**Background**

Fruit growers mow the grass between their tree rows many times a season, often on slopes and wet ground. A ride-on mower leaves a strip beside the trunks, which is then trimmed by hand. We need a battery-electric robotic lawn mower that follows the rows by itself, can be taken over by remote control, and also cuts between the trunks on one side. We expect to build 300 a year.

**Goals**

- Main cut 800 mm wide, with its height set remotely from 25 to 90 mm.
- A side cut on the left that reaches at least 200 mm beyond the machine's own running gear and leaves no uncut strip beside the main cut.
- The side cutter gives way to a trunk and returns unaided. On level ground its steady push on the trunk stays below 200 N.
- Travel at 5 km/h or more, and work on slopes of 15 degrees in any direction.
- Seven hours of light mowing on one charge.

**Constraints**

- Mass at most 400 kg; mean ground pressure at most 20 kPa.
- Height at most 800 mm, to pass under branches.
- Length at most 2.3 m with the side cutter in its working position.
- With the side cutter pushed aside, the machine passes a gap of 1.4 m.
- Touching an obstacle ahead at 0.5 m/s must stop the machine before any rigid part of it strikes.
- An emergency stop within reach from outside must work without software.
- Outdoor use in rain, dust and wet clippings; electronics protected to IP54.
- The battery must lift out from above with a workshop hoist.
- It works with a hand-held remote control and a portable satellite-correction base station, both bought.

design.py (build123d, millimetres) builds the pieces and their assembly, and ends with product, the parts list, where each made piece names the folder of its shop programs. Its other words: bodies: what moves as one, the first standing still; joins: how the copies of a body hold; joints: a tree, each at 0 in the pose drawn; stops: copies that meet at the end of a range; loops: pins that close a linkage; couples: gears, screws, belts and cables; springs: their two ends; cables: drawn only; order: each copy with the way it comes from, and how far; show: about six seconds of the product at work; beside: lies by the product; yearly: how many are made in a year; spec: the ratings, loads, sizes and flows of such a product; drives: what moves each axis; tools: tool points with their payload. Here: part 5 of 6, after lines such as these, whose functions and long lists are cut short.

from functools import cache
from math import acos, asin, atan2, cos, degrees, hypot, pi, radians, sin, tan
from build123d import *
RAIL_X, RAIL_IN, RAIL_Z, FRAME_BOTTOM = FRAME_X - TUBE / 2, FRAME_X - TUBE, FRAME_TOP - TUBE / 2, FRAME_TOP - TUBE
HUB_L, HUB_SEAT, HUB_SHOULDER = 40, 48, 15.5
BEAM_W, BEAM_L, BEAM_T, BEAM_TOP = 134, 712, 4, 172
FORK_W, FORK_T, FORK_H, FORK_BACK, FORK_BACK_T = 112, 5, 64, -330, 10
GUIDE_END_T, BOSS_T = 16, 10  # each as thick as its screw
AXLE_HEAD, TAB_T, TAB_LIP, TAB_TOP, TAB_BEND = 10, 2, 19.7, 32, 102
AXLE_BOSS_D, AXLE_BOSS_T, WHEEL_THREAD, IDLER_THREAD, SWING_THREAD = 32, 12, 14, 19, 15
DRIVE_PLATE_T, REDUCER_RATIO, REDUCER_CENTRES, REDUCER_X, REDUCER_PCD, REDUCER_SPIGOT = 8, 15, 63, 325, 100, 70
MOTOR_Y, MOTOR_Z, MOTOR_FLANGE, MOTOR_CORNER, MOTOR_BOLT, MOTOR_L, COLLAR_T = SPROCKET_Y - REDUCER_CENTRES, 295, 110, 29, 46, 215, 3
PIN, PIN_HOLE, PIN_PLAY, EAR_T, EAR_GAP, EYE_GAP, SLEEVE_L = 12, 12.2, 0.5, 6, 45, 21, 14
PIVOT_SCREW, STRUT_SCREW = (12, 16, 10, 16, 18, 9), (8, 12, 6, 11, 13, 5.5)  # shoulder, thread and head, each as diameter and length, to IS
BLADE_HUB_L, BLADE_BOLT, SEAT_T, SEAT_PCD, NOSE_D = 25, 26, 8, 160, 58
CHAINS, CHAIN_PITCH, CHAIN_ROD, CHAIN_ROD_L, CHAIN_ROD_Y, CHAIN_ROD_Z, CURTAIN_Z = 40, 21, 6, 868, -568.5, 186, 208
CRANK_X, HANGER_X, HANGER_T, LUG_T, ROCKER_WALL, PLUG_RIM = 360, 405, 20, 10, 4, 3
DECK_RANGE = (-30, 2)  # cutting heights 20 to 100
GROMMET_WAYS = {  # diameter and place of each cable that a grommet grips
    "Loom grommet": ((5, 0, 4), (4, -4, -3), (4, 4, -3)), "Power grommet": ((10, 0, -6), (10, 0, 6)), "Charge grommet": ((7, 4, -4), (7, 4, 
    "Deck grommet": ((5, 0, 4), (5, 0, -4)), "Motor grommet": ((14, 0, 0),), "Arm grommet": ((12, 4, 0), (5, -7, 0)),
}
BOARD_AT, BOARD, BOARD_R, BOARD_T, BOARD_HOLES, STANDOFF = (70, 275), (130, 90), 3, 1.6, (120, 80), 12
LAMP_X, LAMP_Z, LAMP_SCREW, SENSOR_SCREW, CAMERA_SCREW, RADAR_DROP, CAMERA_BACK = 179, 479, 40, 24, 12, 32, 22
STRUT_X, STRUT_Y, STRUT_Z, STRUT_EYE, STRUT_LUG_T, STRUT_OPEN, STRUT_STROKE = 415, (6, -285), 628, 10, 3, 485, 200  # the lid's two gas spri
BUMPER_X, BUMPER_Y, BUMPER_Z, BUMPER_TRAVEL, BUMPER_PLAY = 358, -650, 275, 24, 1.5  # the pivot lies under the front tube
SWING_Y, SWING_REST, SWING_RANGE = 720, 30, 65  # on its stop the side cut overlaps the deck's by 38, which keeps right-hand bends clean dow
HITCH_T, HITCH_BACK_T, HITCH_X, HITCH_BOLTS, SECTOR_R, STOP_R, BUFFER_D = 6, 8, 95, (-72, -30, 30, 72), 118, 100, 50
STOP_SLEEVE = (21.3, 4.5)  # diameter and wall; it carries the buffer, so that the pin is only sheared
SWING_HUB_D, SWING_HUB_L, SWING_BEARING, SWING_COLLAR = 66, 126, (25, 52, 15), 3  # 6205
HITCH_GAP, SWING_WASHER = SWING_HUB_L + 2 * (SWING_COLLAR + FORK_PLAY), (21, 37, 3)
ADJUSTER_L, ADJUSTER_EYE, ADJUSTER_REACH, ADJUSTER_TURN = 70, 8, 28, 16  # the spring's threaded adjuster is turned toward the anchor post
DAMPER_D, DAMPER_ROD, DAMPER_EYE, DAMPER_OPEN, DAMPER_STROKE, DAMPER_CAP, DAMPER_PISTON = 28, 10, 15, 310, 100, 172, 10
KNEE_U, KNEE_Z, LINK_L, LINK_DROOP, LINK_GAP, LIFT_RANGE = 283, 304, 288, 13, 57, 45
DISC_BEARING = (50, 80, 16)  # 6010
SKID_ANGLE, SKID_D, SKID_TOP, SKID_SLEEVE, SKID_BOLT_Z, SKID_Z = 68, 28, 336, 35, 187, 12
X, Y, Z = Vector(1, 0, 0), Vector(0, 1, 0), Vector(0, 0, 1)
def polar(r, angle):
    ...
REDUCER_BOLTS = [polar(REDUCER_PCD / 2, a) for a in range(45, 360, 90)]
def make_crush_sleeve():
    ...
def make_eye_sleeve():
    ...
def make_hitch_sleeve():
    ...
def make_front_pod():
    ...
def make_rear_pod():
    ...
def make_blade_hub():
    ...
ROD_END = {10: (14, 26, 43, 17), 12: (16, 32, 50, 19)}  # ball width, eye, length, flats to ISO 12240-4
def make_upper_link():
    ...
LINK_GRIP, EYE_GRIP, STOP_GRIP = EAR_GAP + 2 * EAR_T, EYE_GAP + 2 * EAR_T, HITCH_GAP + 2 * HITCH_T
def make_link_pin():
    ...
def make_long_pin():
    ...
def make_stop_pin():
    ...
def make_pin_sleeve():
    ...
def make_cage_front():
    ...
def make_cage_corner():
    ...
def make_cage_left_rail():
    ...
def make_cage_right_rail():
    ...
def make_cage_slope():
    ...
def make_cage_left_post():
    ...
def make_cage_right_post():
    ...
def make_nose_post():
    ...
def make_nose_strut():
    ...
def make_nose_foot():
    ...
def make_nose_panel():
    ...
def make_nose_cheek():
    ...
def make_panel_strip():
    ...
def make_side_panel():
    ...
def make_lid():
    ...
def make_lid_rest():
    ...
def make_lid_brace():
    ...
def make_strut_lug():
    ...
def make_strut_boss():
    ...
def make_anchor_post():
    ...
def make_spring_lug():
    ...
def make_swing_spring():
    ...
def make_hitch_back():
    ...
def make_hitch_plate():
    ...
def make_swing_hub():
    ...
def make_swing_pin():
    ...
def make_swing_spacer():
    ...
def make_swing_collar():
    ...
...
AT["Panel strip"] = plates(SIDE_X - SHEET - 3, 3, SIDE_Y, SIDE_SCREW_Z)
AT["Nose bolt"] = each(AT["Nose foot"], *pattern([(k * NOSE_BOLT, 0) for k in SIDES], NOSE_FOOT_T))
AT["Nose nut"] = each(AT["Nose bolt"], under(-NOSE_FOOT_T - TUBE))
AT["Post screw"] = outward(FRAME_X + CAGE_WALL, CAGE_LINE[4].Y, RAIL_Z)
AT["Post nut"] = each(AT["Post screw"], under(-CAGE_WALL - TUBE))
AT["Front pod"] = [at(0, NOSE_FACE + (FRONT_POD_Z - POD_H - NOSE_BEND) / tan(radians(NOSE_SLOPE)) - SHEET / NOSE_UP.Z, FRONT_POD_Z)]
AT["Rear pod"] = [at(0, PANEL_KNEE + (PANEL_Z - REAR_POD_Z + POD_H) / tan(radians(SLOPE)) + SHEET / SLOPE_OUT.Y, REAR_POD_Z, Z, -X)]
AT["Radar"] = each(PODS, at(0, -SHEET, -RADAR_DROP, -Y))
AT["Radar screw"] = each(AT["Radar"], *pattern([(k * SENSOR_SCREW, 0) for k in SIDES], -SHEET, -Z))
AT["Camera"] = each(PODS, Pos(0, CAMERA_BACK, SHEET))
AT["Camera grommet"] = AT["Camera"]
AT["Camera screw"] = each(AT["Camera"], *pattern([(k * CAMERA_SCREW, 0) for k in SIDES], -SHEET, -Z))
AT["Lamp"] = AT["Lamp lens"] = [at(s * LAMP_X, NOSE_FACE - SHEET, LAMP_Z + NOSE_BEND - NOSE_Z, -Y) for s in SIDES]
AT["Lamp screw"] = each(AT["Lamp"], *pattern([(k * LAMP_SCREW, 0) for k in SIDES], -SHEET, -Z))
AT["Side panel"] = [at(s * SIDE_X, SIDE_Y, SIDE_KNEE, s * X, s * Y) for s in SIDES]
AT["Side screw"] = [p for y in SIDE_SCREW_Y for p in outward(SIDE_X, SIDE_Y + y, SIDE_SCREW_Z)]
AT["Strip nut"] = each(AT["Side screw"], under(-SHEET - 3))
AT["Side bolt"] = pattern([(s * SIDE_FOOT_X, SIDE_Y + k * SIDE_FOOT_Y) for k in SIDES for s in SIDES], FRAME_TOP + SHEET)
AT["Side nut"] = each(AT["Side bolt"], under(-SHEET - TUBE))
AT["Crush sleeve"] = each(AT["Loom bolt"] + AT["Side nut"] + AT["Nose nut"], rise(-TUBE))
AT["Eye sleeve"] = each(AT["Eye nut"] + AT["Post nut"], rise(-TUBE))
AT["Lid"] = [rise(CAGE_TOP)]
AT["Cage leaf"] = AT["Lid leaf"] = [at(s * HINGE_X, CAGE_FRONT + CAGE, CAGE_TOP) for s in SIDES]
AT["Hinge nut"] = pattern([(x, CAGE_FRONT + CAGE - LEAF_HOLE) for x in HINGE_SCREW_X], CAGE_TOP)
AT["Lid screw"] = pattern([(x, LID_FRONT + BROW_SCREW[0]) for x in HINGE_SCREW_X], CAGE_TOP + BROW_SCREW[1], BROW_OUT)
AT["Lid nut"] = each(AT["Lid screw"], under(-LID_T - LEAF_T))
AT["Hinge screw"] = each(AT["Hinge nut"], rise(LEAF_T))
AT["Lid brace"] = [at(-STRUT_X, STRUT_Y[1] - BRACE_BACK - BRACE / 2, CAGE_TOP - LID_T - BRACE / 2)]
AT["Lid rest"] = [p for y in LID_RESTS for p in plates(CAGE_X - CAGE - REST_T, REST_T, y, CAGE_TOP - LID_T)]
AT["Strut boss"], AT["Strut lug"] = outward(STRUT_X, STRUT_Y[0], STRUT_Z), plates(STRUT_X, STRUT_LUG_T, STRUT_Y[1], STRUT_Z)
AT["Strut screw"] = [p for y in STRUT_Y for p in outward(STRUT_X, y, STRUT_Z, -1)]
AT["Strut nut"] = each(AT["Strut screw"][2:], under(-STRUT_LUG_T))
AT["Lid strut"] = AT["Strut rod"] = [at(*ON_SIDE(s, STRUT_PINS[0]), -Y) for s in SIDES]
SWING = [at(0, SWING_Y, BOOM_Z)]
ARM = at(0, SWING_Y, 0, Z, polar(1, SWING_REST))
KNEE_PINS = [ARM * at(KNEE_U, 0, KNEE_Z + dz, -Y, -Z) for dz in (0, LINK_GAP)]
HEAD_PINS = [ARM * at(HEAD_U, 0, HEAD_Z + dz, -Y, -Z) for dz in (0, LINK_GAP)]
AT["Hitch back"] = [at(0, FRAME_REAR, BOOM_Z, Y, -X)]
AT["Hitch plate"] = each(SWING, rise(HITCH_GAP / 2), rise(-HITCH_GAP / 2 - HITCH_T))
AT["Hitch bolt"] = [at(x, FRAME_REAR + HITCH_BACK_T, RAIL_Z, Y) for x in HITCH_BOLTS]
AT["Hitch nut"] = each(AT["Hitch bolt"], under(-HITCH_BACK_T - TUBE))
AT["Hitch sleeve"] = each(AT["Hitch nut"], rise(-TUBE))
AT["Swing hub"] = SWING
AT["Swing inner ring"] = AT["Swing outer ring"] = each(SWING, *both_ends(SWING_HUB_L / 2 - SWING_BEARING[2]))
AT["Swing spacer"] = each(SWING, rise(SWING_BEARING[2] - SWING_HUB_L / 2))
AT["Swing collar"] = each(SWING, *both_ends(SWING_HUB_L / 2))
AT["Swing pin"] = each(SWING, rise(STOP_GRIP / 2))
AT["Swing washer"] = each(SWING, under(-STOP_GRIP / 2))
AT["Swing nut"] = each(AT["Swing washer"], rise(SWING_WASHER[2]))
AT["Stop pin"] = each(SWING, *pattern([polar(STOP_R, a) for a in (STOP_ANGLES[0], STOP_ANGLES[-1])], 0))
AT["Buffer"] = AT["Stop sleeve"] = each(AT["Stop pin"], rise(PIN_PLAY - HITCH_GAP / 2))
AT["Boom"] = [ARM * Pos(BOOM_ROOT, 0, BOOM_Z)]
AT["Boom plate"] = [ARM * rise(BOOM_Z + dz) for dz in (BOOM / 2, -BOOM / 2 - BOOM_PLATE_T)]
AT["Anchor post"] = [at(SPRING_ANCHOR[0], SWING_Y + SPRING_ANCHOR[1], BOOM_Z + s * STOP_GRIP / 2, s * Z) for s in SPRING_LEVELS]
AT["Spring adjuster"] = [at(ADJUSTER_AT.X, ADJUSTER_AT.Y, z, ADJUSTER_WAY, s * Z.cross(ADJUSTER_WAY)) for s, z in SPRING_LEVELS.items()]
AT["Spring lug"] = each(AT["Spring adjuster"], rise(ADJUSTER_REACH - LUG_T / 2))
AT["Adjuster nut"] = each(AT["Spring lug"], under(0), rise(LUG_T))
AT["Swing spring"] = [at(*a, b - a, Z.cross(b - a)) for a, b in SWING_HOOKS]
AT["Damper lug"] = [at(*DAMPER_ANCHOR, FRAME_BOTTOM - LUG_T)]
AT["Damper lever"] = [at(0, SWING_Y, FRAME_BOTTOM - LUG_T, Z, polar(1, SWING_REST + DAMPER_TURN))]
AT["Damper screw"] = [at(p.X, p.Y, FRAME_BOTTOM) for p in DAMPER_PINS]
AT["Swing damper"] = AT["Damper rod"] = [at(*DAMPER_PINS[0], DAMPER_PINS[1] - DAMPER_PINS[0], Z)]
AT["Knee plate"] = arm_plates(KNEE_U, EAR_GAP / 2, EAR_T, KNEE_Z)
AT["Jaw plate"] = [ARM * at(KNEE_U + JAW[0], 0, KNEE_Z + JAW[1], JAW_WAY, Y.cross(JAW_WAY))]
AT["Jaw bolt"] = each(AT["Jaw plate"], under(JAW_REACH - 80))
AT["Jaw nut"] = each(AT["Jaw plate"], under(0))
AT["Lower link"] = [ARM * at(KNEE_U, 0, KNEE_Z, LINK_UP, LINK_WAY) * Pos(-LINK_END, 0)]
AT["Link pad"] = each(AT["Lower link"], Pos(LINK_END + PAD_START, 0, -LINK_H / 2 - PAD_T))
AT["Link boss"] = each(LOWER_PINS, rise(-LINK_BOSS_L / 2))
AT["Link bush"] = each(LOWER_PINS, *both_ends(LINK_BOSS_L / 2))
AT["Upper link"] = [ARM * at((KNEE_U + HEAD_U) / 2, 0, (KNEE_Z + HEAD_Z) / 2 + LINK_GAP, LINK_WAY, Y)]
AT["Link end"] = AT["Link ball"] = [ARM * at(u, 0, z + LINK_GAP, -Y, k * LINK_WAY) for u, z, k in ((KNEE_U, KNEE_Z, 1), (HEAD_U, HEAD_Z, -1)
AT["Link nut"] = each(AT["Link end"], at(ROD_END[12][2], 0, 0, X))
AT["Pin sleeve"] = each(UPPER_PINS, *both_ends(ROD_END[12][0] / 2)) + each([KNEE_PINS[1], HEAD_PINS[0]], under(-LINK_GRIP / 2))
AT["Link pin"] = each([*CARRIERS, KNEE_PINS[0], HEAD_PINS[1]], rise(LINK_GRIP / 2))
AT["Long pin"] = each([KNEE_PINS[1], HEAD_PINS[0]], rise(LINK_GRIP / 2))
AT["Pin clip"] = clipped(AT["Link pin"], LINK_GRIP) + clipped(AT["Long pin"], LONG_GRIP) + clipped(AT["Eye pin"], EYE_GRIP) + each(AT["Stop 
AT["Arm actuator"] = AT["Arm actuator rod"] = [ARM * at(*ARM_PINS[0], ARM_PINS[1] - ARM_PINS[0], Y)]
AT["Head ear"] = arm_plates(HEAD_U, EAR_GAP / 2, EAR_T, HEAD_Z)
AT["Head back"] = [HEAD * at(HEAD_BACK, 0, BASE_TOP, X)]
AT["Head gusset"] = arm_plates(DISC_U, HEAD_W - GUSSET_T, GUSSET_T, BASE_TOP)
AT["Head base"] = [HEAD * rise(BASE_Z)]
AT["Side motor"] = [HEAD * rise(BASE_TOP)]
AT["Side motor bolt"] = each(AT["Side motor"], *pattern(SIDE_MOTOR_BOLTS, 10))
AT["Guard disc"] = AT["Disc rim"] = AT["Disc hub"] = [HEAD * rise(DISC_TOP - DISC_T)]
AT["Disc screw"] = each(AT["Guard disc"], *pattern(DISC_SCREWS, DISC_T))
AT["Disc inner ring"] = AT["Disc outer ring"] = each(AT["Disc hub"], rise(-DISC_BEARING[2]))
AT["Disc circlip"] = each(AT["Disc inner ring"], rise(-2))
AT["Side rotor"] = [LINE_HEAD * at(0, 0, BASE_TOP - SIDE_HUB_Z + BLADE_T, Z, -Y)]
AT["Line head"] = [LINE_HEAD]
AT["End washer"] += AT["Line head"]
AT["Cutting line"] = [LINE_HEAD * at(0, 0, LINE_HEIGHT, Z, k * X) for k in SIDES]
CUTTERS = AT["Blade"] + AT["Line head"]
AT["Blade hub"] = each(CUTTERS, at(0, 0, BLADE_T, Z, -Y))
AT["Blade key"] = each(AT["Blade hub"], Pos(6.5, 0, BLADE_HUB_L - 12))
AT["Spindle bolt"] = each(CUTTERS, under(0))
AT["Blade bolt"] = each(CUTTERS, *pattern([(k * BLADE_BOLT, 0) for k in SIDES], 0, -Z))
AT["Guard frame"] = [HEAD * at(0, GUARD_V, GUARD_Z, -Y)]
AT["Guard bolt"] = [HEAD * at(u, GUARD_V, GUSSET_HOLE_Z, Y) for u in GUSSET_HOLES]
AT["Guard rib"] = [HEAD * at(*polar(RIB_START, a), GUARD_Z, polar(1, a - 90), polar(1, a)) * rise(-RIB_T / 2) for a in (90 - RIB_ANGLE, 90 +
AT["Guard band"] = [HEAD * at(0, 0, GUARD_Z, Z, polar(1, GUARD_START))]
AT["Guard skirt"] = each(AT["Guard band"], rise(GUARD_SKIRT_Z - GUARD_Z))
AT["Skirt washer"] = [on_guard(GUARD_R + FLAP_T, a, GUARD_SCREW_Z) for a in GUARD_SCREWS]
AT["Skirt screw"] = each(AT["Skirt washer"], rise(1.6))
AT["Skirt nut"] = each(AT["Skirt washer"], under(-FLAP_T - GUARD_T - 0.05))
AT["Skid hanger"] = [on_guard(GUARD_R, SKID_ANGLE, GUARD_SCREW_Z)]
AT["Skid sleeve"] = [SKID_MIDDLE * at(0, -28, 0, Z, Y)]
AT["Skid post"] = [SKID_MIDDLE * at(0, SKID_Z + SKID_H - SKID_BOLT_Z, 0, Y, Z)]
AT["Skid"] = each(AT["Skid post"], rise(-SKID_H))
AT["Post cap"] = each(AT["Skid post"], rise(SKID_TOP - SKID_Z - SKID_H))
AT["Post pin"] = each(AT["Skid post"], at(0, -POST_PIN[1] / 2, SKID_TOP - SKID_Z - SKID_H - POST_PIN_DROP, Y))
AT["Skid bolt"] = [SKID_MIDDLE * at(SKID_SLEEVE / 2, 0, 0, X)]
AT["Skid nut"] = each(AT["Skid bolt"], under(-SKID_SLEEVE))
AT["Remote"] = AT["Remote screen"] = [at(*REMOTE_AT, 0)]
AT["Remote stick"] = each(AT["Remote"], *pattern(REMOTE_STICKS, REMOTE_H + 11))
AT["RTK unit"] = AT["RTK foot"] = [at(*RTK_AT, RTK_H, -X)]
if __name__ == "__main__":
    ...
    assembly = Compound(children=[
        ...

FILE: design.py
        *[place * nut(22) for place in AT["Stem nut"]],  # Stem nut
        *[place * make_stem_washer() for place in AT["Stem washer"]],  # Stem washer
        *[place * make_cage_front() for place in AT["Cage front"]],  # Cage front
        *[place * make_cage_corner() for place in AT["Cage corner"]],  # Cage corner
        *[place * make_cage_left_rail() for place in AT["Cage left rail"]],  # Cage left rail
        *[place * make_cage_right_rail() for place in AT["Cage right rail"]],  # Cage right rail
        *[place * make_cage_slope() for place in AT["Cage slope"]],  # Cage slope
        *[place * make_cage_left_post() for place in AT["Cage left post"]],  # Cage left post
        *[place * make_cage_right_post() for place in AT["Cage right post"]],  # Cage right post
        *[place * make_nose_strut() for place in AT["Nose strut"]],  # Nose strut
        *[place * make_nose_post() for place in AT["Nose post"]],  # Nose post
        *[place * make_nose_foot() for place in AT["Nose foot"]],  # Nose foot
        *[place * make_nose_panel() for place in AT["Nose panel"]],  # Nose panel
        *[place * make_nose_cheek() for place in AT["Nose cheek"]],  # Nose cheek
        *[place * make_panel_strip() for place in AT["Panel strip"]],  # Panel strip
        *[place * hex_bolt(8, 60) for place in AT["Nose bolt"]],  # Nose bolt
        *[place * nut(8, "lock") for place in AT["Nose nut"]],  # Nose nut
        *[place * socket_screw(10, 55, button=False) for place in AT["Post screw"]],  # Post screw
        *[place * nut(10, "lock") for place in AT["Post nut"]],  # Post nut
        *[place * make_front_pod() for place in AT["Front pod"]],  # Front pod
        *[place * make_rear_pod() for place in AT["Rear pod"]],  # Rear pod
        *[place * make_radar() for place in AT["Radar"]],  # Radar
        *[place * socket_screw(4, 10) for place in AT["Radar screw"]],  # Radar screw
        *[place * make_camera() for place in AT["Camera"]],  # Camera
        *[place * make_camera_grommet() for place in AT["Camera grommet"]],  # Camera grommet
        *[place * socket_screw(4, 6) for place in AT["Camera screw"]],  # Camera screw
        *[place * make_lamp() for place in AT["Lamp"]],  # Lamp
        *[place * make_lamp_lens() for place in AT["Lamp lens"]],  # Lamp lens
        *[place * socket_screw(4, 10) for place in AT["Lamp screw"]],  # Lamp screw
        *[place * make_side_panel() for place in AT["Side panel"]],  # Side panel
        *[place * socket_screw(6, 10) for place in AT["Side screw"]],  # Side screw
        *[place * clinch_nut(6) for place in AT["Strip nut"]],  # Strip nut
        *[place * hex_bolt(8, 55) for place in AT["Side bolt"]],  # Side bolt
        *[place * nut(8, "lock") for place in AT["Side nut"]],  # Side nut
        *[place * make_crush_sleeve() for place in AT["Crush sleeve"]],  # Crush sleeve
        *[place * make_eye_sleeve() for place in AT["Eye sleeve"]],  # Eye sleeve
        *[place * make_lid() for place in AT["Lid"]],  # Lid
        *[place * make_cage_leaf() for place in AT["Cage leaf"]],  # Cage leaf
        *[place * make_lid_leaf() for place in AT["Lid leaf"]],  # Lid leaf
        *[place * make_hinge_nut() for place in AT["Hinge nut"]],  # Hinge nut
        *[place * socket_screw(5, 12) for place in AT["Hinge screw"]],  # Hinge screw
        *[place * socket_screw(5, 10) for place in AT["Lid screw"]],  # Lid screw
        *[place * nut(5, "lock") for place in AT["Lid nut"]],  # Lid nut
        *[place * make_lid_brace() for place in AT["Lid brace"]],  # Lid brace
        *[place * make_lid_rest() for place in AT["Lid rest"]],  # Lid rest
        *[place * make_strut_boss() for place in AT["Strut boss"]],  # Strut boss
        *[place * make_strut_lug() for place in AT["Strut lug"]],  # Strut lug
        *[place * shoulder_screw(*STRUT_SCREW) for place in AT["Strut screw"]],  # Strut screw
        *[place * nut(6, "lock") for place in AT["Strut nut"]],  # Strut nut
        *[place * make_lid_strut() for place in AT["Lid strut"]],  # Lid strut
        *[place * make_strut_rod() for place in AT["Strut rod"]],  # Strut rod
        *[place * make_hitch_back() for place in AT["Hitch back"]],  # Hitch back
        *[place * make_hitch_plate() for place in AT["Hitch plate"]],  # Hitch plate
        *[place * hex_bolt(12, 65) for place in AT["Hitch bolt"]],  # Hitch bolt
        *[place * nut(12, "lock") for place in AT["Hitch nut"]],  # Hitch nut
        *[place * make_hitch_sleeve() for place in AT["Hitch sleeve"]],  # Hitch sleeve
        *[place * make_swing_hub() for place in AT["Swing hub"]],  # Swing hub
        *[place * bearing_ring(SWING_BEARING, False) for place in AT["Swing inner ring"]],  # Swing inner ring
        *[place * bearing_ring(SWING_BEARING, True) for place in AT["Swing outer ring"]],  # Swing outer ring
        *[place * make_swing_spacer() for place in AT["Swing spacer"]],  # Swing spacer
        *[place * make_swing_collar() for place in AT["Swing collar"]],  # Swing collar
        *[place * make_swing_pin() for place in AT["Swing pin"]],  # Swing pin
        *[place * ring(*SWING_WASHER[:2], 0, SWING_WASHER[2]) for place in AT["Swing washer"]],  # Swing washer
        *[place * nut(20, "thin") for place in AT["Swing nut"]],  # Swing nut
        *[place * make_stop_pin() for place in AT["Stop pin"]],  # Stop pin
        *[place * ring(STOP_SLEEVE[0], BUFFER_D, 0, HITCH_GAP - 2 * PIN_PLAY) for place in AT["Buffer"]],  # Buffer
        *[place * make_stop_sleeve() for place in AT["Stop sleeve"]],  # Stop sleeve
        *[place * make_boom() for place in AT["Boom"]],  # Boom
        *[place * make_boom_plate() for place in AT["Boom plate"]],  # Boom plate
        *[place * make_anchor_post() for place in AT["Anchor post"]],  # Anchor post
        *[place * make_spring_adjuster() for place in AT["Spring adjuster"]],  # Spring adjuster
        *[place * make_spring_lug() for place in AT["Spring lug"]],  # Spring lug
        *[place * nut(10) for place in AT["Adjuster nut"]],  # Adjuster nut
        *[place * make_swing_spring() for place in AT["Swing spring"]],  # Swing spring
        *[place * make_damper_lug() for place in AT["Damper lug"]],  # Damper lug
        *[place * make_damper_lever() for place in AT["Damper lever"]],  # Damper lever
        *[place * shoulder_screw(*PIVOT_SCREW) for place in AT["Damper screw"]],  # Damper screw
        *[place * make_swing_damper() for place in AT["Swing damper"]],  # Swing damper
        *[place * make_damper_rod() for place in AT["Damper rod"]],  # Damper rod
        *[place * make_knee_plate() for place in AT["Knee plate"]],  # Knee plate
        *[place * make_jaw_plate() for place in AT["Jaw plate"]],  # Jaw plate
        *[place * hex_bolt(10, 80) for place in AT["Jaw bolt"]],  # Jaw bolt
        *[place * nut(10) for place in AT["Jaw nut"]],  # Jaw nut
        *[place * make_lower_link() for place in AT["Lower link"]],  # Lower link
        *[place * make_link_pad() for place in AT["Link pad"]],  # Link pad
        *[place * make_link_boss() for place in AT["Link boss"]],  # Link boss
        *[place * make_bush() for place in AT["Link bush"]],  # Link bush
        *[place * make_upper_link() for place in AT["Upper link"]],  # Upper link
        *[place * rod_end(12) for place in AT["Link end"]],  # Link end
        *[place * rod_ball(12) for place in AT["Link ball"]],  # Link ball
        *[place * nut(12, "thin") for place in AT["Link nut"]],  # Link nut
        *[place * make_pin_sleeve() for place in AT["Pin sleeve"]],  # Pin sleeve
        *[place * make_link_pin() for place in AT["Link pin"]],  # Link pin
        *[place * make_long_pin() for place in AT["Long pin"]],  # Long pin
        *[place * clip(9, 18.5, 1.1, 7.6) for place in AT["Pin clip"]],  # Pin clip
        *[place * make_arm_actuator() for place in AT["Arm actuator"]],  # Arm actuator
        *[place * make_arm_actuator_rod() for place in AT["Arm actuator rod"]],  # Arm actuator rod
        *[place * make_head_ear() for place in AT["Head ear"]],  # Head ear
        *[place * make_head_back() for place in AT["Head back"]],  # Head back
        *[place * make_head_gusset() for place in AT["Head gusset"]],  # Head gusset

        *[place * make_head_base() for place in AT["Head base"]],  # Head base
        *[place * make_side_motor() for place in AT["Side motor"]],  # Side motor
        *[place * hex_bolt(8, 20) for place in AT["Side motor bolt"]],  # Side motor bolt
        *[place * make_guard_disc() for place in AT["Guard disc"]],  # Guard disc
        *[place * make_disc_rim() for place in AT["Disc rim"]],  # Disc rim
        *[place * make_disc_hub() for place in AT["Disc hub"]],  # Disc hub
        *[place * socket_screw(5, 10) for place in AT["Disc screw"]],  # Disc screw
        *[place * bearing_ring(DISC_BEARING, False) for place in AT["Disc inner ring"]],  # Disc inner ring
        *[place * bearing_ring(DISC_BEARING, True) for place in AT["Disc outer ring"]],  # Disc outer ring
        *[place * clip(47, 59, 2, 8) for place in AT["Disc circlip"]],  # Disc circlip
        *[place * make_side_rotor() for place in AT["Side rotor"]],  # Side rotor
        *[place * make_line_head() for place in AT["Line head"]],  # Line head
        *[place * make_cutting_line() for place in AT["Cutting line"]],  # Cutting line
        *[place * make_blade_hub() for place in AT["Blade hub"]],  # Blade hub
        *[place * key(6, 6, 20) for place in AT["Blade key"]],  # Blade key
        *[place * hex_bolt(10, 25) for place in AT["Spindle bolt"]],  # Spindle bolt
        *[place * hex_bolt(8, 16) for place in AT["Blade bolt"]],  # Blade bolt
        *[place * make_guard_frame() for place in AT["Guard frame"]],  # Guard frame
        *[place * hex_bolt(6, 10) for place in AT["Guard bolt"]],  # Guard bolt
        *[place * make_guard_rib() for place in AT["Guard rib"]],  # Guard rib
        *[place * make_guard_band() for place in AT["Guard band"]],  # Guard band
        *[place * make_guard_skirt() for place in AT["Guard skirt"]],  # Guard skirt
        *[place * ring(6.4, 12, 0, 1.6) for place in AT["Skirt washer"]],  # Skirt washer
        *[place * socket_screw(6, 20) for place in AT["Skirt screw"]],  # Skirt screw
        *[place * nut(6, "lock") for place in AT["Skirt nut"]],  # Skirt nut
        *[place * make_skid_hanger() for place in AT["Skid hanger"]],  # Skid hanger
        *[place * make_skid_sleeve() for place in AT["Skid sleeve"]],  # Skid sleeve
        *[place * make_skid_post() for place in AT["Skid post"]],  # Skid post
        *[place * make_skid() for place in AT["Skid"]],  # Skid
        *[place * round_plug(36, SKID_D - 4, 8) for place in AT["Post cap"]],  # Post cap
        *[place * make_post_pin() for place in AT["Post pin"]],  # Post pin
        *[place * hex_bolt(8, 50) for place in AT["Skid bolt"]],  # Skid bolt
        *[place * nut(8, "lock") for place in AT["Skid nut"]],  # Skid nut
        *[place * make_remote() for place in AT["Remote"]],  # Remote
        *[place * make_remote_screen() for place in AT["Remote screen"]],  # Remote screen
        *[place * make_remote_stick() for place in AT["Remote stick"]],  # Remote stick
        *[place * make_rtk_unit() for place in AT["RTK unit"]],  # RTK unit
        *[place * make_rtk_foot() for place in AT["RTK foot"]],  # RTK foot
    ])


# ---------------------------------------------------------------- Pieces

GREY, DARK, RED, ZINC = "#61656f paint", "#43464d paint", "#e3161f paint", "zinc steel"
S235, S355, DC01, C45, CRMO, WEAR = "mild steel S235", "structural steel S355", "steel DC01", "steel C45", "alloy steel 42CrMo4", "wear steel 450 HB"
ALUMINIUM = "aluminium 6061-T6"
PIECES = {}


def made(material, finish, *names):
    PIECES.update({name: {"folder": name.lower().replace(" ", "_"), "material": material, "finish": finish} for name in names})


def standard(size, *names):
    PIECES.update({name: {"bought": size} for name in names})


def bought(description, material, finish, grams, *names, **more):
    PIECES.update({name: {"bought": description, "material": material, "finish": finish, "grams": grams, **more} for name in names})


PITCH = {3: 0.5, 4: 0.7, 5: 0.8, 6: 1, 8: 1.25, 10: 1.5, 12: 1.75, 16: 2}


def threads(male, d, way, *starts, pitch=None):
    """Threads of one size that run the same way from each start."""
    return [{"male": male, "d": d, "pitch": pitch or PITCH[d], "from": list(Vector(p)), "to": list(Vector(p) + way)} for p in starts]


made(S235, GREY, "Side rail", "Front tube", "Rear tube", "Nose tube", "Cross tube", "Crush sleeve", "Eye sleeve", "Hitch sleeve", "Leg", "Outrigger", "Beam foot", "Drive plate", "Tie down", "Rocker hanger", "Actuator lug", "Bumper bracket", "Spring ear",
     "Loom bracket", "Box floor", "Track runner", "Axle boss", "Deck rib", "Lug rib", "Link pad", "Lid brace", "Fork back", "Fork cheek", "Idler slide", "Slide pad", "Slide guide", "Guide end", "Lock boss", "Carrier arm", "Carrier roller",
     "Deck top", "Deck side", "Motor seat", "Baffle", "Deck lug", "Curtain rail", "Rod lug", "Flap strip", "Bumper arm", "Spring post", "Anchor post", "Hitch back", "Hitch plate", "Swing hub", "Boom",
     "Boom plate", "Spring lug", "Knee plate", "Jaw plate", "Link boss", "Head ear", "Head back", "Head gusset", "Head base", "Guard frame", "Guard rib", "Guard band",
     "Skid hanger", "Skid sleeve", "Skid post", "Skid", "Strut lug")
made(S355, GREY, "Track beam", "Bump bar", "Lower link", "Guard disc")
made(S355, DARK, "Rocker tube")
made(S355, ZINC, "Sprocket hub")
made(S235, DARK, "Battery tray", "Rocker plug", "Bell crank", "Lift lever")
made(S235, RED, "Cage front", "Cage corner", "Cage left rail", "Cage right rail", "Cage slope", "Cage left post", "Cage right post", "Nose strut", "Nose post", "Nose foot", "Panel strip", "Lid rest", "Strut boss")
made(DC01, RED, "Nose panel", "Nose cheek", "Front pod")
made(DC01, GREY, "Box front", "Box rear", "Box left", "Box right", "Top panel", "Knee strip", "Rear pod", "Side panel", "Lid")
made(DC01, ZINC, "Lock tab")
made(S235, ZINC, "Wheel hub", "Idler hub", "Wheel rim", "Idler rim", "Wheel spacer", "Idler spacer", "Axle collar", "End washer", "Pin sleeve", "Stop sleeve", "Swing spacer", "Swing collar", "Disc hub")
made(ALUMINIUM, "aluminium", "Bearing housing", "Line head")
made(C45, ZINC, "Wheel axle", "Idler axle", "Swing pin", "Rocker pivot", "Link pin", "Eye pin", "Stop pin", "Blade hub")
made(CRMO, ZINC, "Long pin")  # from quenched and tempered bar: it carries the arm's actuator on its overhang
made(C45, DARK, "Tie rod")
made(C45, GREY, "Upper link")
made(WEAR, ZINC, "Sprocket")
made(WEAR, "blackened steel", "Blade")
made("rubber", "black rubber", "Rear flap", "Guard skirt", "Motor collar", "Disc rim")
made("spring steel", ZINC, "Bumper spring", "Swing spring")
made("FR4", "green", "Control board")
made(S235, GREY, "Damper lug", "Damper lever")
PIECES["Rocker hanger"]["threads"] = threads(False, 16, Z * HANGER_T, (0, 0, 0), pitch=1.5)
PIECES["Guide end"]["threads"] = threads(False, 16, GUIDE_END_T * Z, (0, 0, 0))
PIECES["Lock boss"]["threads"] = PIECES["Jaw plate"]["threads"] = threads(False, 10, BOSS_T * Z, (0, 0, 0))
for name, grip, thread in (("Wheel axle", BEAM_W + TAB_T, WHEEL_THREAD), ("Idler axle", FORK_W + TAB_T, IDLER_THREAD), ("Swing pin", STOP_GRIP, SWING_THREAD)):
    PIECES[name]["threads"] = threads(True, 20, thread * Z, (0, 0, -thread - grip), pitch=1.5)
PIECES["Axle boss"]["threads"] = threads(False, 20, AXLE_BOSS_T * Z, (0, 0, 0), pitch=1.5)
PIECES["Lock tab"]["set"] = True
PIECES["Rocker pivot"]["threads"] = threads(True, 16, Z * (3 - HANGER_T), (0, 0, -3), pitch=1.5)

# Bolts are class 8.8, tightened to 6, 16, 30 and 55 N m (M6 to M12); those through rubber and the chain rod's nuts are only run up.
# A screw or nut without a lock nut or jam nut gets medium thread-locking compound; the thumb screws get none.
standard("ISO4017 M6x10", "Guard bolt")
standard("ISO4017 M6x20", "Flap bolt")
standard("ISO4017 M8x16", "Curtain bolt", "Battery bolt", "Blade bolt")
standard("ISO4017 M8x20", "Runner bolt", "Side motor bolt", "Blade motor bolt")
standard("ISO4017 M8x50", "Skid bolt")
standard("ISO4017 M8x55", "Loom bolt", "Side bolt")
standard("ISO4017 M8x60", "Nose bolt")
standard("ISO4017 M10x25", "Foot bolt", "Lock bolt", "Sprocket bolt", "Tie bolt", "Spindle bolt", "Plate bolt")
standard("ISO4017 M10x30", "Reducer bolt")
standard("ISO4017 M10x80", "Jaw bolt")
standard("ISO4017 M12x65", "Hitch bolt")
standard("ISO4017 M16x100", "Tension bolt")
standard("ISO4762 M8x25", "Travel motor bolt")
standard("ISO4762 M10x55", "Post screw")
standard("ISO7380 M3x6", "Board screw")
standard("ISO7380 M4x6", "Camera screw")
standard("ISO7380 M4x8", "Module screw")
standard("ISO7380 M4x10", "Radar screw", "Lamp screw")
standard("ISO7380 M4x16", "Vent screw")
standard("ISO7380 M5x10", "Panel screw", "Socket screw", "Receiver screw", "Disc screw", "Lid screw", "Knee screw")
standard("ISO7380 M5x12", "Clip screw", "Hinge screw")
standard("ISO7380 M6x10", "Side screw")
standard("ISO7380 M6x20", "Skirt screw")
standard("ISO7089 M6", "Skirt washer")
standard("ISO7040 M5", "Clip nut", "Lid nut", "Knee nut")
standard("ISO7040 M6", "Rod nut", "Flap nut", "Skirt nut", "Strut nut")
standard("ISO7040 M8", "Loom nut", "Side nut", "Curtain nut", "Runner nut", "Nose nut", "Skid nut")
standard("ISO7040 M10", "Eye nut", "Foot nut", "Post nut", "Plate nut")
standard("ISO7040 M12", "Hitch nut")
standard("ISO4032 M10", "Lock nut", "Jaw nut", "Adjuster nut")
standard("ISO4035 M16", "Tension nut")
standard("ISO4032 M20x1.5", "Axle nut")
standard("ISO4035 M20x1.5", "Swing nut")
standard("ISO7089 M20", "Swing washer")
standard("ISO4035 M10", "Tie nut")
standard("ISO4035 M12", "Link nut")
standard("CLINCH M4", "Module nut", "Vent nut")
standard("CLINCH M5", "Panel nut", "Socket nut", "Receiver nut")
standard("CLINCH M6", "Strip nut")
standard(f"STANDOFF M3x{STANDOFF}", "Standoff")
standard(f"ROD M{CHAIN_ROD}x{CHAIN_ROD_L}", "Chain rod")
standard("DIN6799 9", "Pin clip")

bought("sealed ball bearing 6204-2RS C3, 20 x 47 x 14", "steel", "steel", 53, "Wheel inner ring", "Wheel outer ring")
bought("sealed ball bearing 6205-2RS C3, 25 x 52 x 15", "steel", "steel", 64, "Swing inner ring", "Swing outer ring")
bought("sealed ball bearing 6206-2RS C3, 30 x 62 x 16", "steel", "steel", 100, "Support inner ring", "Support outer ring")
bought("sealed ball bearing 6010-2RS, 50 x 80 x 16", "steel", "steel", 125, "Disc inner ring", "Disc outer ring")
bought("shaft circlip DIN 471 50 x 2", "spring steel", "blackened steel", 10, "Disc circlip", flexible=True)
bought("flanged composite bush 12 x 14 x 9, flange 20", "bronze", "bronze", 4, "Carrier bush", "Rocker bush", "Crank bush", "Bumper bush", "Link bush")
bought("shoulder screw 12 x 16, M10, ISO 7379, 12.9", "steel", "blackened steel", 38, "Deck screw", "Bumper screw", "Damper screw", threads=threads(True, 10, -PIVOT_SCREW[3] * Z, (0, 0, 0)))
bought("shim ring DIN 988 12 x 18 x 1", "stainless steel 304", "steel", 1.1, "Bumper shim")
bought("shoulder screw 8 x 12, M6, ISO 7379, 12.9", "steel", "blackened steel", 11, "Strut screw", threads=threads(True, 6, -STRUT_SCREW[3] * Z, (0, 0, 0)))
bought("countersunk rivet nut M5 for a 7 mm hole", "steel", ZINC, 1.6, "Hinge nut", threads=threads(False, 5, -6 * Z, (0, 0, -5)))
bought("hexagon weld nut DIN 929 M8", S235, DARK, 6, "Battery nut", threads=threads(False, 8, 6.5 * Z, (0, 0, 0)))
bought("spacer sleeve 5.3 x 8 x 2", "brass", "nickel", 0.5, "Panel spacer")
bought("slotted spring pin ISO 8752 6 x 45", "spring steel", ZINC, 6, "Post pin")
bought("polyamide spacer ring 27 x 43.4 x 8", "PA6", "black plastic", 8, "Spacer ring")
bought("rubber-lined steel cable clip for a 10 mm loom, M5", "steel", ZINC, 6.5, "Loom clip")
bought("parallel key DIN 6885 A 8 x 7 x 32", "steel", "steel", 13, "Sprocket key")
bought("parallel key DIN 6885 A 6 x 6 x 20", "steel", "steel", 5, "Motor key", "Blade key")
bought("rod end ISO 12240-4, female M10", "steel", ZINC, 58, "Tie end", threads=threads(False, 10, -21 * X, (ROD_END[10][2], 0, 0)))
bought("rod end ISO 12240-4, female M10", "steel", "steel", 16, "Tie ball")
bought("rod end ISO 12240-4, female M12", "steel", ZINC, 88, "Link end", threads=threads(False, 12, -21 * X, (ROD_END[12][2], 0, 0)))
bought("rod end ISO 12240-4, female M12", "steel", "steel", 27, "Link ball")
bought("eye bolt M10 x 54", "steel", ZINC, 115, "Eye bolt", threads=threads(True, 10, -54 * Z, (0, 0, 0)))
bought(f"spring anchor bolt M10 x {ADJUSTER_L}, with a flat eye", "steel", ZINC, 42, "Spring adjuster", threads=threads(True, 10, (10 - ADJUSTER_L) * Z, (0, 0, ADJUSTER_L)))
bought("lobed thumb screw M5 x 12", "steel", "black plastic", 9, "Thumb screw", threads=threads(True, 5, -12 * Z, (0, 0, 0)))
bought("panel nut M22 x 1.5", "brass", "nickel", 10, "Stem nut", threads=threads(False, 22, 6 * Z, (0, 0, 0), pitch=1.5))
bought("flat EPDM sealing washer 22 x 30 x 1.2", "rubber", "black rubber", 0.5, "Stem washer")
bought("short-link chain DIN 5685 A 5 x 21, five links", "steel", "steel", 46, "Chain")
bought("nylon mower line 4 mm, cut 410 long", "PA6", "black plastic", 6, "Cutting line")
bought("ribbed tube plug 40 x 40 x 2", "LDPE", "black plastic", 9, "Tube plug")
bought("ribbed tube plug 25 x 2", "LDPE", "grey plastic", 3, "Bar plug")
bought("ribbed tube plug 28 x 2, flanged", "LDPE", "light grey plastic", 8, "Post cap")
bought("rubber buffer sleeve 50 x 21 x 132", "rubber", "black rubber", 240, "Buffer")
for name, ways in GROMMET_WAYS.items():
    bought(f"EPDM sealing grommet for a 30 mm hole, 1.5 mm panel, for cables of {', '.join(str(d) for d, *_ in ways)} mm", "rubber", "black rubber", 8, name, flexible=True)
bought("self-adhesive closed-cell EPDM foam tape 16 x 3", "foam", "black rubber", 18, "Panel gasket")
bought("EPDM sealing grommet for an 8 mm hole, 1.5 mm panel, for a cable of 4 mm", "rubber", "black rubber", 0.5, "Camera grommet", flexible=True)
bought("EPDM one-way drain valve for an 8 mm hole, 1.5 mm panel", "rubber", "black rubber", 0.5, "Drain valve", flexible=True)
bought("cranked butt hinge 60 x 48, loose pin", S235, RED, 20, "Cage leaf")

bought("cranked butt hinge 60 x 48, loose pin", S235, GREY, 20, "Lid leaf")
STRUT = f"gas strut 8/18 with eyes, {STRUT_OPEN} long, stroke {STRUT_STROKE}, 100 N"
bought(STRUT, "steel", "black paint", 160, "Lid strut")
bought(STRUT, "steel", "steel", 110, "Strut rod")
DAMPER = f"hydraulic damper {DAMPER_ROD}/{DAMPER_D} with self-aligning eyes, {DAMPER_OPEN} long, stroke {DAMPER_STROKE}, 12 N s/mm in compression up to 3 kN, free in extension"
bought(DAMPER, "steel", "black paint", 380, "Swing damper")
bought(DAMPER, "steel", "steel", 150, "Damper rod")
bought("rubber track 150 x 60 x 39, steel cords and crossbars", "rubber", "#26272a rubber", 13000, "Track")

GEARBOX = "worm gearbox size 63, 15:1, 105 N m at 3000 rpm, 25 mm output shaft"
for name, s in (("Left reducer", 1), ("Right reducer", -1)):
    bought(GEARBOX, "aluminium", DARK, 3700, name, threads=threads(False, 8, -14 * s * Y, *[(a - REDUCER_CENTRES, s * WORM_TOP, WORM_PLANE + b) for a, b in MOTOR_BOLTS])
           + threads(False, 10, -REDUCER_FLANGE_T * Z, *[(*p, 0) for p in REDUCER_BOLTS]))
bought(GEARBOX, "steel", "steel", 2550, "Reducer output", threads=threads(False, 10, -26 * Z, (0, 0, HUB_X - REDUCER_FACE + HUB_L - 1)))
bought(GEARBOX, "steel", "steel", 750, "Reducer worm")
SERVO = "brushless servo motor 48 V 1500 W, 4.8 N m, 3000 rpm, IP65, with 24 V 10 N m spring brake and 2500-line encoder"
bought(SERVO, "aluminium", "black paint", 3700, "Travel motor")
bought(SERVO, "steel", "black paint", 900, "Travel brake")
bought(SERVO, "aluminium", "black paint", 200, "Travel encoder")
bought(SERVO, "steel", "steel", 1700, "Travel rotor")
SPINDLE = "brushless mower spindle motor 48 V 1500 W, 4.8 N m, 3000 rpm, IP67, with Hall sensors"
bought(SPINDLE, "aluminium", "black paint", 3200, "Blade motor")
bought(SPINDLE, "steel", "steel", 1600, "Blade rotor", threads=threads(False, 10, 26 * Z, (0, 0, 1 - DECK_REACH - BLADE_HUB_L)))
SIDE_SPINDLE = "brushless mower spindle motor 48 V 1000 W, 3.2 N m, 3000 rpm, IP67, with Hall sensors"
bought(SIDE_SPINDLE, "aluminium", DARK, 2700, "Side motor")
bought(SIDE_SPINDLE, "steel", "steel", 1500, "Side rotor", threads=threads(False, 10, 26 * Z, (0, 0, 1 - SIDE_REACH - BLADE_HUB_L)))
# Each actuator drives one way only, against the weight; its rod is free to lead, so that deck and head ride up over the ground
DECK_ACTUATOR = "electric linear actuator 24 V 70 W, 3000 N, 8 mm/s, stroke 50, self-locking, push only, with end switches and potentiometer"
bought(DECK_ACTUATOR, "aluminium", "black paint", 1100, "Deck actuator")
bought(DECK_ACTUATOR, "stainless steel 304", "steel", 300, "Deck actuator rod")
ARM_ACTUATOR = "in-line electric linear actuator 24 V 40 W, 2000 N, 5 mm/s, stroke 50, self-locking, pull only, with end switches"
bought(ARM_ACTUATOR, "aluminium", GREY, 620, "Arm actuator")
bought(ARM_ACTUATOR, "stainless steel 304", "steel", 170, "Arm actuator rod")

bought("LiFePO4 battery pack 51.2 V 180 Ah, 200 A, IP65, with BMS protection, thermistors and fused charge and gauge ports", "steel", "#2c2e33 paint", 70000, "Battery")
bought("two-pole elbow plug 58 V 200 A, keyed, IP67, for 25 mm2 cables", "PA6", "orange plastic", 170, "Power plug")
bought("two-pole elbow plug 58 V 60 A with six signal pins, keyed, IP67", "PA6", "black plastic", 110, "Charge plug")
bought("filter fan 24 V 12 W, 80 m3/h through its mat, IP54, with gasket and alarm output", "ABS", "dark grey plastic", 450, "Filter fan")
bought("outlet filter 150 x 150 with mat and gasket, IP54", "ABS", "dark grey plastic", 160, "Outlet filter")
bought("two-channel servo driver 48 V, 2 x 40 A (100 A peak), CAN, with brake outputs, a programmable speed limit and a hardwired braking input that needs no software", "aluminium", "black anodised", 1500, "Travel driver")
bought("brushless motor driver 48 V, 40 A (80 A peak), CAN, with a hardwired braking input that needs no software", "aluminium", "aluminium", 480, "Blade driver")
bought("fanless navigation computer 24 V 25 W, two camera inputs, CAN, 4G", "aluminium", "black anodised", 850, "Computer")
bought("DC-DC converter 48 V to 24 V, 15 A", "aluminium", "aluminium", 420, "Converter")
bought("fused distribution block 58 V: 100 A, 3 x 50 A, with return bar", "PA6", "black plastic", 330, "Distributor")
bought("DC contactor 200 A, 24 V coil, with precharge", "PA6", "black plastic", 430, "Contactor")
bought("fuse holder with 150 A 80 V fuse", "PA6", "black plastic", 150, "Fuse holder")
bought("fuse holder with 15 A 80 V fuse", "PA6", "black plastic", 40, "Control fuse")
bought("safety relay 24 V with three monitored two-channel inputs, a timed override of two of them, prompt 8 A contacts and a 3 s delayed one", "PA6", "yellow plastic", 300, "Safety relay")
bought("charging socket 58 V 50 A, IP67, with flap and gasket", "PA6", "black plastic", 260, "Charge socket")
bought("GNSS RTK receiver with inertial sensor, 24 V 5 W, IP67, with gasket", "aluminium", "dark grey paint", 700, "Receiver base")
bought("GNSS RTK receiver with inertial sensor, 24 V 5 W, IP67, with gasket", "ASA", "white plastic", 500, "Receiver dome")
STEM, SOCKET = threads(True, 22, -16 * Z, (0, 0, 0), pitch=1.5), threads(False, 22, -6 * Z, (0, 0, -10), pitch=1.5)
bought("4G and remote-control antenna, M22 stud", "ASA", "black plastic", 110, "Antenna", threads=STEM)
bought("emergency stop button 22 mm, two NC contacts, 24 V 3 A", "PA6", "black plastic", 25, "Stop collar", threads=STEM)
bought("emergency stop button 22 mm, two NC contacts, 24 V 3 A", "PA6", "red plastic", 20, "Stop button")
bought("contact block, two NC, 24 V 3 A, for an M22 stem", "PA6", "black plastic", 30, "Stop contacts", threads=SOCKET)
bought("battery gauge 48 V, M22 stud", "ABS", "black plastic", 45, "Gauge", threads=STEM)
bought("battery gauge 48 V, M22 stud", "PC", "#303338 plastic", 5, "Gauge glass")
bought("battery isolator switch 58 V 200 A, 22 mm stem", "PA6", "black plastic", 30, "Isolator collar", threads=STEM)
bought("battery isolator switch 58 V 200 A, 22 mm stem", "PA6", "red plastic", 30, "Isolator knob")
bought("isolator switch contact block 58 V 200 A, for an M22 stem", "PA6", "black plastic", 190, "Isolator contacts", threads=SOCKET)
bought("inductive safety sensor M12, 4 mm, 24 V, two monitored outputs, IP67", "brass", "nickel", 25, "Bumper sensor", threads=threads(True, 12, -Z * LUG_T, (0, 0, 0), pitch=1))
bought("fail-safe 77 GHz obstacle radar 24 V 3 W, self-monitoring, with numbered and checksummed CAN messages, IP67, with gasket", "PBT-GF30", "#2a2b2e plastic", 120, "Radar", threads=threads(False, 4, 10 * Z, (-SENSOR_SCREW, 0, 0), (SENSOR_SCREW, 0, 0)))
bought("camera 24 V 2 W, IP69K, on its bracket", "aluminium", "black paint", 160, "Camera", threads=threads(False, 4, 5 * Z, (-CAMERA_SCREW, 0, 0), (CAMERA_SCREW, 0, 0)))
bought("LED work lamp 24 V 9 W, IP67", "aluminium", "dark grey paint", 110, "Lamp", threads=threads(False, 4, 10 * Z, (-LAMP_SCREW, 0, 0), (LAMP_SCREW, 0, 0)))
bought("LED work lamp 24 V 9 W, IP67", "PC", "white plastic", 20, "Lamp lens")
bought("remote control with screen and its own battery", "ABS", "#323337 plastic", 1000, "Remote")
bought("remote control with screen and its own battery", "PC", "#101418 plastic", 120, "Remote screen")
bought("remote control with screen and its own battery", "aluminium", "aluminium", 8, "Remote stick")
bought("portable RTK base station with its own battery", "ABS", "#323337 plastic", 900, "RTK unit")
bought("portable RTK base station with its own battery", "aluminium", "aluminium", 25, "RTK foot")


# ---------------------------------------------------------------- Movement

PLACE = {f"{name}-{k}": Plane(place) for name, places in AT.items() for k, place in enumerate(places, 1)}
HANDS = {1: "left", -1: "right"}


def every(*names):
    return [f"{name}-{k + 1}" for name in names for k in range(len(AT[name]))]


def some(name, *numbers):
    return [f"{name}-{k}" for k in numbers]


def on_side(s, *names):
    return [c for c in every(*names) if s * PLACE[c].origin.X > 0]


def around(place, reach, *names):
    return [c for c in every(*names) if (PLACE[c].origin - place.position).length < reach]


def point(copy):
    return list(PLACE[copy].origin)


def hinge(name, on, moves, place, axis, **more):
    return {"name": name, "type": "hinge", "on": on, "moves": moves, "at": list(place.position if isinstance(place, Location) else place), "axis": list(axis), **more}


ACROSS_ARM = Vector(*polar(1, SWING_REST - 90))  # turning about it lifts the head
CUTTER_PARTS = ("Blade", "Line head", "Cutting line", "End washer", "Blade hub", "Blade key", "Spindle bolt", "Blade bolt", "Blade rotor", "Side rotor")
CUTTER_NAMES = ("left blade", "right blade", "side blade")
THUMB_TURNS = 16 * 360
BODIES, JOINTS, COUPLES, DRIVES = {"frame": every("Side rail")}, [], [], []

for s, hand in HANDS.items():
    sprocket, rotor, (track,), (wheel,) = f"{hand} track", f"{hand} rotor", on_side(s, "Track"), on_side(s, "Sprocket")
    BODIES[sprocket] = on_side(s, "Reducer output", "Support inner ring", "Sprocket key", "Sprocket hub", "Sprocket", "Sprocket bolt") + some("End washer", 1 + (s < 0))
    BODIES[rotor] = on_side(s, "Travel rotor", "Motor key", "Reducer worm")
    JOINTS += [hinge(sprocket, "frame", sprocket, PLACE[wheel].origin, X), hinge(rotor, "frame", rotor, (s * REDUCER_X, MOTOR_Y, MOTOR_Z), Z)]
    COUPLES += [{"follows": rotor, "drive": sprocket, "ratio": REDUCER_RATIO, "between": on_side(s, "Reducer worm", "Reducer output"), "unit": True}]
    DRIVES += [{"joint": sprocket, "by": on_side(s, "Travel motor", "Travel rotor"), "rated": 61, "peak": 150, "speed": 1200, "brake": True}]
    rollers = {f"{hand} wheel {k}": p for k, p in enumerate([p for p in WHEELS if s * p.position.X > 0], 1)} | {f"{hand} idler": IDLERS[s < 0], f"{hand} carrier": CARRIERS[s < 0]}
    for name, place in rollers.items():
        BODIES[name] = around(place, 45, "Wheel rim", "Idler rim", "Wheel hub", "Idler hub", "Carrier roller", "Wheel outer ring", "Carrier bush")
        JOINTS += [hinge(name, "frame", name, place, X)]
        COUPLES += [{"follows": name, "drive": sprocket, "between": [BODIES[name][0], wheel], "belt": track}]
    BODIES[f"{hand} tie rod"] = on_side(s, "Tie rod", "Tie end", "Tie nut")
    JOINTS += [hinge(f"{hand} tie rod", "front rocker", f"{hand} tie rod", AT["Tie ball"][s < 0], X)]
    BODIES[f"{hand} strut"], BODIES[f"{hand} strut rod"] = on_side(s, "Lid strut"), on_side(s, "Strut rod")
    JOINTS += [hinge(f"{hand} strut", "frame", f"{hand} strut", ON_SIDE(s, STRUT_PINS[0]), X),
               {"name": f"{hand} strut stroke", "type": "slide", "on": f"{hand} strut", "moves": f"{hand} strut rod", "at": list(ON_SIDE(s, STRUT_PINS[1])), "axis": list(-Y), "range": [-2, STRUT_OPEN - STRUT_L]}]
    BODIES[f"{hand} thumb screw"] = (screw,) = on_side(s, "Thumb screw")
    JOINTS += [{"name": f"{hand} thumb screw", "type": "screw", "on": "frame", "moves": f"{hand} thumb screw", "at": point(screw), "axis": list(Z), "pitch": PITCH[5], "range": [0, THUMB_TURNS], "comes_out": True}]

for name, ends in (("front rocker", (1, 2)), ("rear rocker", (3, 4))):
    BODIES[name] = some("Rocker tube", ends[1] // 2) + [c for piece in ("Rocker plug", "Rocker bush", "Bell crank", "Crank bush", "Tie ball", "Tie bolt") for c in some(piece, *ends)]
BODIES["front rocker"] += every("Lift lever") + ["Eye pin-2", "Pin clip-8"]
BODIES |= {
    "deck": every("Deck top", "Deck side", "Motor seat", "Baffle", "Deck lug", "Lug rib", "Deck rib", "Curtain rail", "Curtain bolt", "Curtain nut", "Chain rod", "Rod lug", "Rod nut", "Chain", "Rear flap", "Flap strip", "Flap bolt", "Flap nut",
                  "Blade motor", "Blade motor bolt", "Deck screw"),
    "lid": every("Lid", "Lid leaf", "Lid screw", "Lid nut", "Lid brace", "Strut lug", "Strut nut") + some("Strut screw", 3, 4),
    "deck actuator": every("Deck actuator"),
    "deck rod": every("Deck actuator rod"),
    "bumper": every("Bump bar", "Bumper arm", "Bumper bush", "Bar plug") + some("Spring post", 3, 4),
    "boom": every("Boom", "Swing hub", "Swing outer ring", "Boom plate", "Spring lug", "Spring adjuster", "Adjuster nut", "Damper lever", "Knee plate", "Jaw plate", "Jaw bolt", "Jaw nut")
    + ["Damper screw-2", "Link pin-3", "Long pin-1", "Link ball-1", *some("Pin sleeve", 1, 2, 5), *some("Pin clip", 3, 5)],
    "damper": every("Swing damper"),
    "damper rod": every("Damper rod"),
    "lower link": every("Lower link", "Link pad", "Link boss", "Link bush"),
    "upper link": every("Upper link", "Link end", "Link nut"),
    "arm actuator": every("Arm actuator"),
    "arm rod": every("Arm actuator rod"),
    "head": every("Head base", "Head ear", "Head back", "Head gusset", "Side motor", "Side motor bolt", "Disc inner ring", "Disc circlip", "Guard frame", "Guard bolt", "Guard rib", "Guard band",
                  "Guard skirt", "Skirt screw", "Skirt washer", "Skirt nut", "Skid hanger", "Skid sleeve", "Skid post", "Skid", "Post cap", "Post pin", "Skid bolt", "Skid nut")
    + ["Link pin-4", "Long pin-2", "Link ball-2", *some("Pin sleeve", 3, 4, 6), *some("Pin clip", 4, 6)],
    "guard disc": every("Guard disc", "Disc rim", "Disc hub", "Disc screw", "Disc outer ring"),
    **{name: around(place, 170, *CUTTER_PARTS) for name, place in zip(CUTTER_NAMES, CUTTERS)},
}

JOINTS = [
    hinge("deck lift", "frame", "front rocker", ROCKERS[0], X, range=list(DECK_RANGE)),
    hinge("rear rocker", "frame", "rear rocker", ROCKERS[1], X),
    hinge("deck hanger", "front rocker", "deck", AT["Crank bush"][0], X),
    hinge("deck actuator", "frame", "deck actuator", DECK_PINS[0], X),
    {"name": "deck stroke", "type": "slide", "on": "deck actuator", "moves": "deck rod", "at": list(DECK_PINS[1]), "axis": list(PLACE["Deck actuator-1"].z_dir), "range": [-45, 5]},
    hinge("lid", "frame", "lid", LID_AXIS, X, range=[0, LID_OPEN], after={f"{hand} thumb screw": THUMB_TURNS for hand in HANDS.values()}, holds_by="load"),  # the gas struts hold it from 30 degrees on
    hinge("bumper", "frame", "bumper", (0, BUMPER_Y, BUMPER_Z), -X, range=[0, BUMPER_TRAVEL]),
    hinge("arm swing", "frame", "boom", SWING[0], Z, range=[0, SWING_RANGE]),
    hinge("damper", "frame", "damper", DAMPER_PINS[0], Z),
    {"name": "damper stroke", "type": "slide", "on": "damper", "moves": "damper rod", "at": list(DAMPER_PINS[1]), "axis": list(PLACE["Swing damper-1"].z_dir), "range": [DAMPER_OPEN - DAMPER_STROKE - DAMPER_L, DAMPER_OPEN - DAMPER_L]},
    hinge("arm lift", "boom", "lower link", KNEE_PINS[0], ACROSS_ARM, range=[0, LIFT_RANGE]),
    hinge("upper link", "boom", "upper link", KNEE_PINS[1], ACROSS_ARM),
    hinge("head level", "lower link", "head", HEAD_PINS[0], ACROSS_ARM),
    hinge("arm actuator", "boom", "arm actuator", AT["Arm actuator"][0], ACROSS_ARM),
    {"name": "arm stroke", "type": "slide", "on": "arm actuator", "moves": "arm rod", "at": point("Arm actuator rod-1"), "axis": list(PLACE["Arm actuator-1"].z_dir), "range": [-47, 3]},
    hinge("guard disc", "head", "guard disc", AT["Guard disc"][0], Z),
    *[hinge(name, on, name, place, Z) for name, on, place in zip(CUTTER_NAMES, ("deck", "deck", "head"), CUTTERS)],
    *JOINTS,
]
LOOPS = [
    {"between": ["deck", "rear rocker"], "at": point("Crank bush-3"), "axis": list(X)},
    *[{"between": [f"{hand} tie rod", "rear rocker"], "at": point(f"Tie ball-{3 + (s < 0)}"), "axis": list(X)} for s, hand in HANDS.items()],
    *[{"between": [f"{hand} strut rod", "lid"], "at": list(ON_SIDE(s, STRUT_PINS[1])), "axis": list(X)} for s, hand in HANDS.items()],
    {"between": ["deck rod", "front rocker"], "at": list(DECK_PINS[1]), "axis": list(X)},
    {"between": ["damper rod", "boom"], "at": list(DAMPER_PINS[1]), "axis": list(Z)},
    {"between": ["upper link", "head"], "at": point("Link ball-2"), "axis": list(ACROSS_ARM)},
    {"between": ["arm rod", "head"], "at": list((ARM * Pos(ARM_PINS[1])).position), "axis": list(ACROSS_ARM)},
]
DRIVES += [  # the actuators' brake is their self-locking screw
    {"joint": "deck lift", "by": every("Deck actuator", "Deck actuator rod"), "rated": 230, "peak": 230, "speed": 5.5, "brake": True},  # 3000 N on a 77 mm lever
    {"joint": "arm lift", "by": every("Arm actuator", "Arm actuator rod"), "rated": 104, "peak": 104, "speed": 5.4, "brake": True},  # 2000 N on a 52 mm lever
    *[{"joint": name, "by": [f"Blade motor-{k}", f"Blade rotor-{k}"], "rated": 4.8, "peak": 10, "speed": 18000} for k, name in enumerate(CUTTER_NAMES[:2], 1)],
    {"joint": "side blade", "by": every("Side motor", "Side rotor"), "rated": 3.2, "peak": 8, "speed": 18000},
]


# ---------------------------------------------------------------- Joins


def nearest(kind, name, *others):
    """Joins each copy of a piece to the nearest copy of each of the others."""
    return [[c, min(every(other), key=lambda o: (PLACE[o].origin - PLACE[c].origin).length), kind] for c in every(name) for other in others]


def with_all(kind, name, *others):
    return [[c, o, kind] for c in every(name) for o in every(*others)]


WALL_NUTS = {wall: some("Panel nut", *numbers) for wall, numbers in (("left", (1, 3, 5, 7)), ("right", (2, 4, 6, 8)), ("front", (9, 10, 11)), ("rear", (12, 13, 14)))}
VENT_NUTS = {"front": some("Vent nut", 1, 2, 3, 4), "right": some("Vent nut", 5, 6, 7, 8)}
JOINS = [
    *[j for name in ("Front tube", "Rear tube", "Nose tube", "Cross tube", "Box floor") for j in with_all("weld", name, "Side rail")],
    *[j for name in ("Leg", "Drive plate", "Tie down", "Rocker hanger", "Box left") for j in nearest("weld", name, "Side rail")],
    *[j for name, *others in (
        ("Hitch sleeve", "Rear tube"), ("Damper lug", "Rear tube"), ("Drive plate", "Leg"), ("Spring ear", "Front tube"), ("Outrigger", "Leg", "Beam foot"), ("Bumper bracket", "Front tube", "Nose tube"), ("Box rear", "Box floor", "Box left", "Box right"), ("Box front", "Box floor", "Box left", "Box right"), ("Box right", "Box floor"),
        ("Box left", "Box floor"), ("Battery nut", "Battery tray"), ("Rod lug", "Curtain rail"), ("Strut lug", "Lid", "Lid brace"), ("Lid brace", "Lid"), ("Anchor post", "Hitch plate"), ("Link boss", "Lower link"), ("Link pad", "Lower link"), ("Skid hanger", "Guard band"),
        ("Slide guide", "Track beam", "Guide end", "Lock boss"), ("Carrier arm", "Track beam"), ("Axle boss", "Track beam"), ("Idler slide", "Fork back", "Slide pad"), ("Fork cheek", "Fork back"), ("Sprocket", "Sprocket hub"),
        ("Deck side", "Deck top"), ("Motor seat", "Deck top"), ("Baffle", "Deck top"), ("Deck lug", "Deck top"), ("Deck rib", "Deck top"), ("Lug rib", "Deck top"), ("Rocker plug", "Rocker tube"), ("Bell crank", "Rocker tube"), ("Lift lever", "Rocker tube"), ("Bumper arm", "Bump bar"),
        ("Cage corner", "Cage front"), ("Cage left rail", "Cage corner", "Cage slope", "Panel strip"), ("Cage right rail", "Cage corner", "Cage slope", "Panel strip"), ("Cage left post", "Cage slope"),
        ("Cage right post", "Cage slope"), ("Nose strut", "Cage front", "Nose post", "Nose panel"), ("Nose foot", "Nose post"), ("Nose cheek", "Cage corner", "Nose strut"), ("Front pod", "Nose panel"),
        ("Rear pod", "Top panel"), ("Hitch plate", "Hitch back"), ("Boom plate", "Swing hub", "Boom"), ("Damper lever", "Swing hub"), ("Spring lug", "Boom"), ("Knee plate", "Boom", "Jaw plate"), ("Head ear", "Head back"),
        ("Head gusset", "Head back", "Head base"), ("Head back", "Head base"), ("Guard rib", "Guard frame", "Guard band"), ("Guard band", "Guard frame"), ("Skid sleeve", "Skid hanger"), ("Skid", "Skid post"),
    ) for j in nearest("weld", name, *others)],
    *[[c, "Nose tube-1" if abs(PLACE[c].origin.X) < RAIL_IN - 1 else on_side(PLACE[c].origin.X, "Side rail")[0], "weld"] for c in every("Crush sleeve", "Eye sleeve")],
    *[[c, f"Cage {hand} rail-1", "weld"] for s, hand in HANDS.items() for c in on_side(s, "Lid rest", "Strut boss")],
    *[[rib, f"Motor seat-{k}", "weld"] for rib, k in (("Lug rib-1", 1), ("Deck rib-1", 1), ("Deck rib-1", 2), ("Deck rib-2", 2))], *[["Lug rib-1", lug, "weld"] for lug in some("Deck lug", 1, 2)],
    *[j for kind in ("Wheel", "Idler") for j in nearest("weld", f"{kind} rim", f"{kind} hub")],  # on the shoulder's side, away from the bearing seats
    *[[a, b, "weld"] for a, b in (("Battery tray-1", "Cross tube-1"), ("Battery tray-1", "Cross tube-2"), ("Actuator lug-1", "Cross tube-1"), ("Actuator lug-2", "Cross tube-1"))],
    *[[post, on, "weld"] for post, on in zip(every("Spring post"), ("Spring ear-1", "Spring ear-2", "Bumper arm-1", "Bumper arm-2"))],
    *[[ring, every("Wheel hub", "Idler hub")[k // 2], "press"] for k, ring in enumerate(every("Wheel outer ring"))],
    *[[*pair, "press"] for pair in zip(every("Spacer ring"), every("Wheel spacer", "Idler spacer"))],
    *[[nut, f"Box {wall}-1", "press"] for wall, nuts in (*WALL_NUTS.items(), *VENT_NUTS.items()) for nut in nuts],
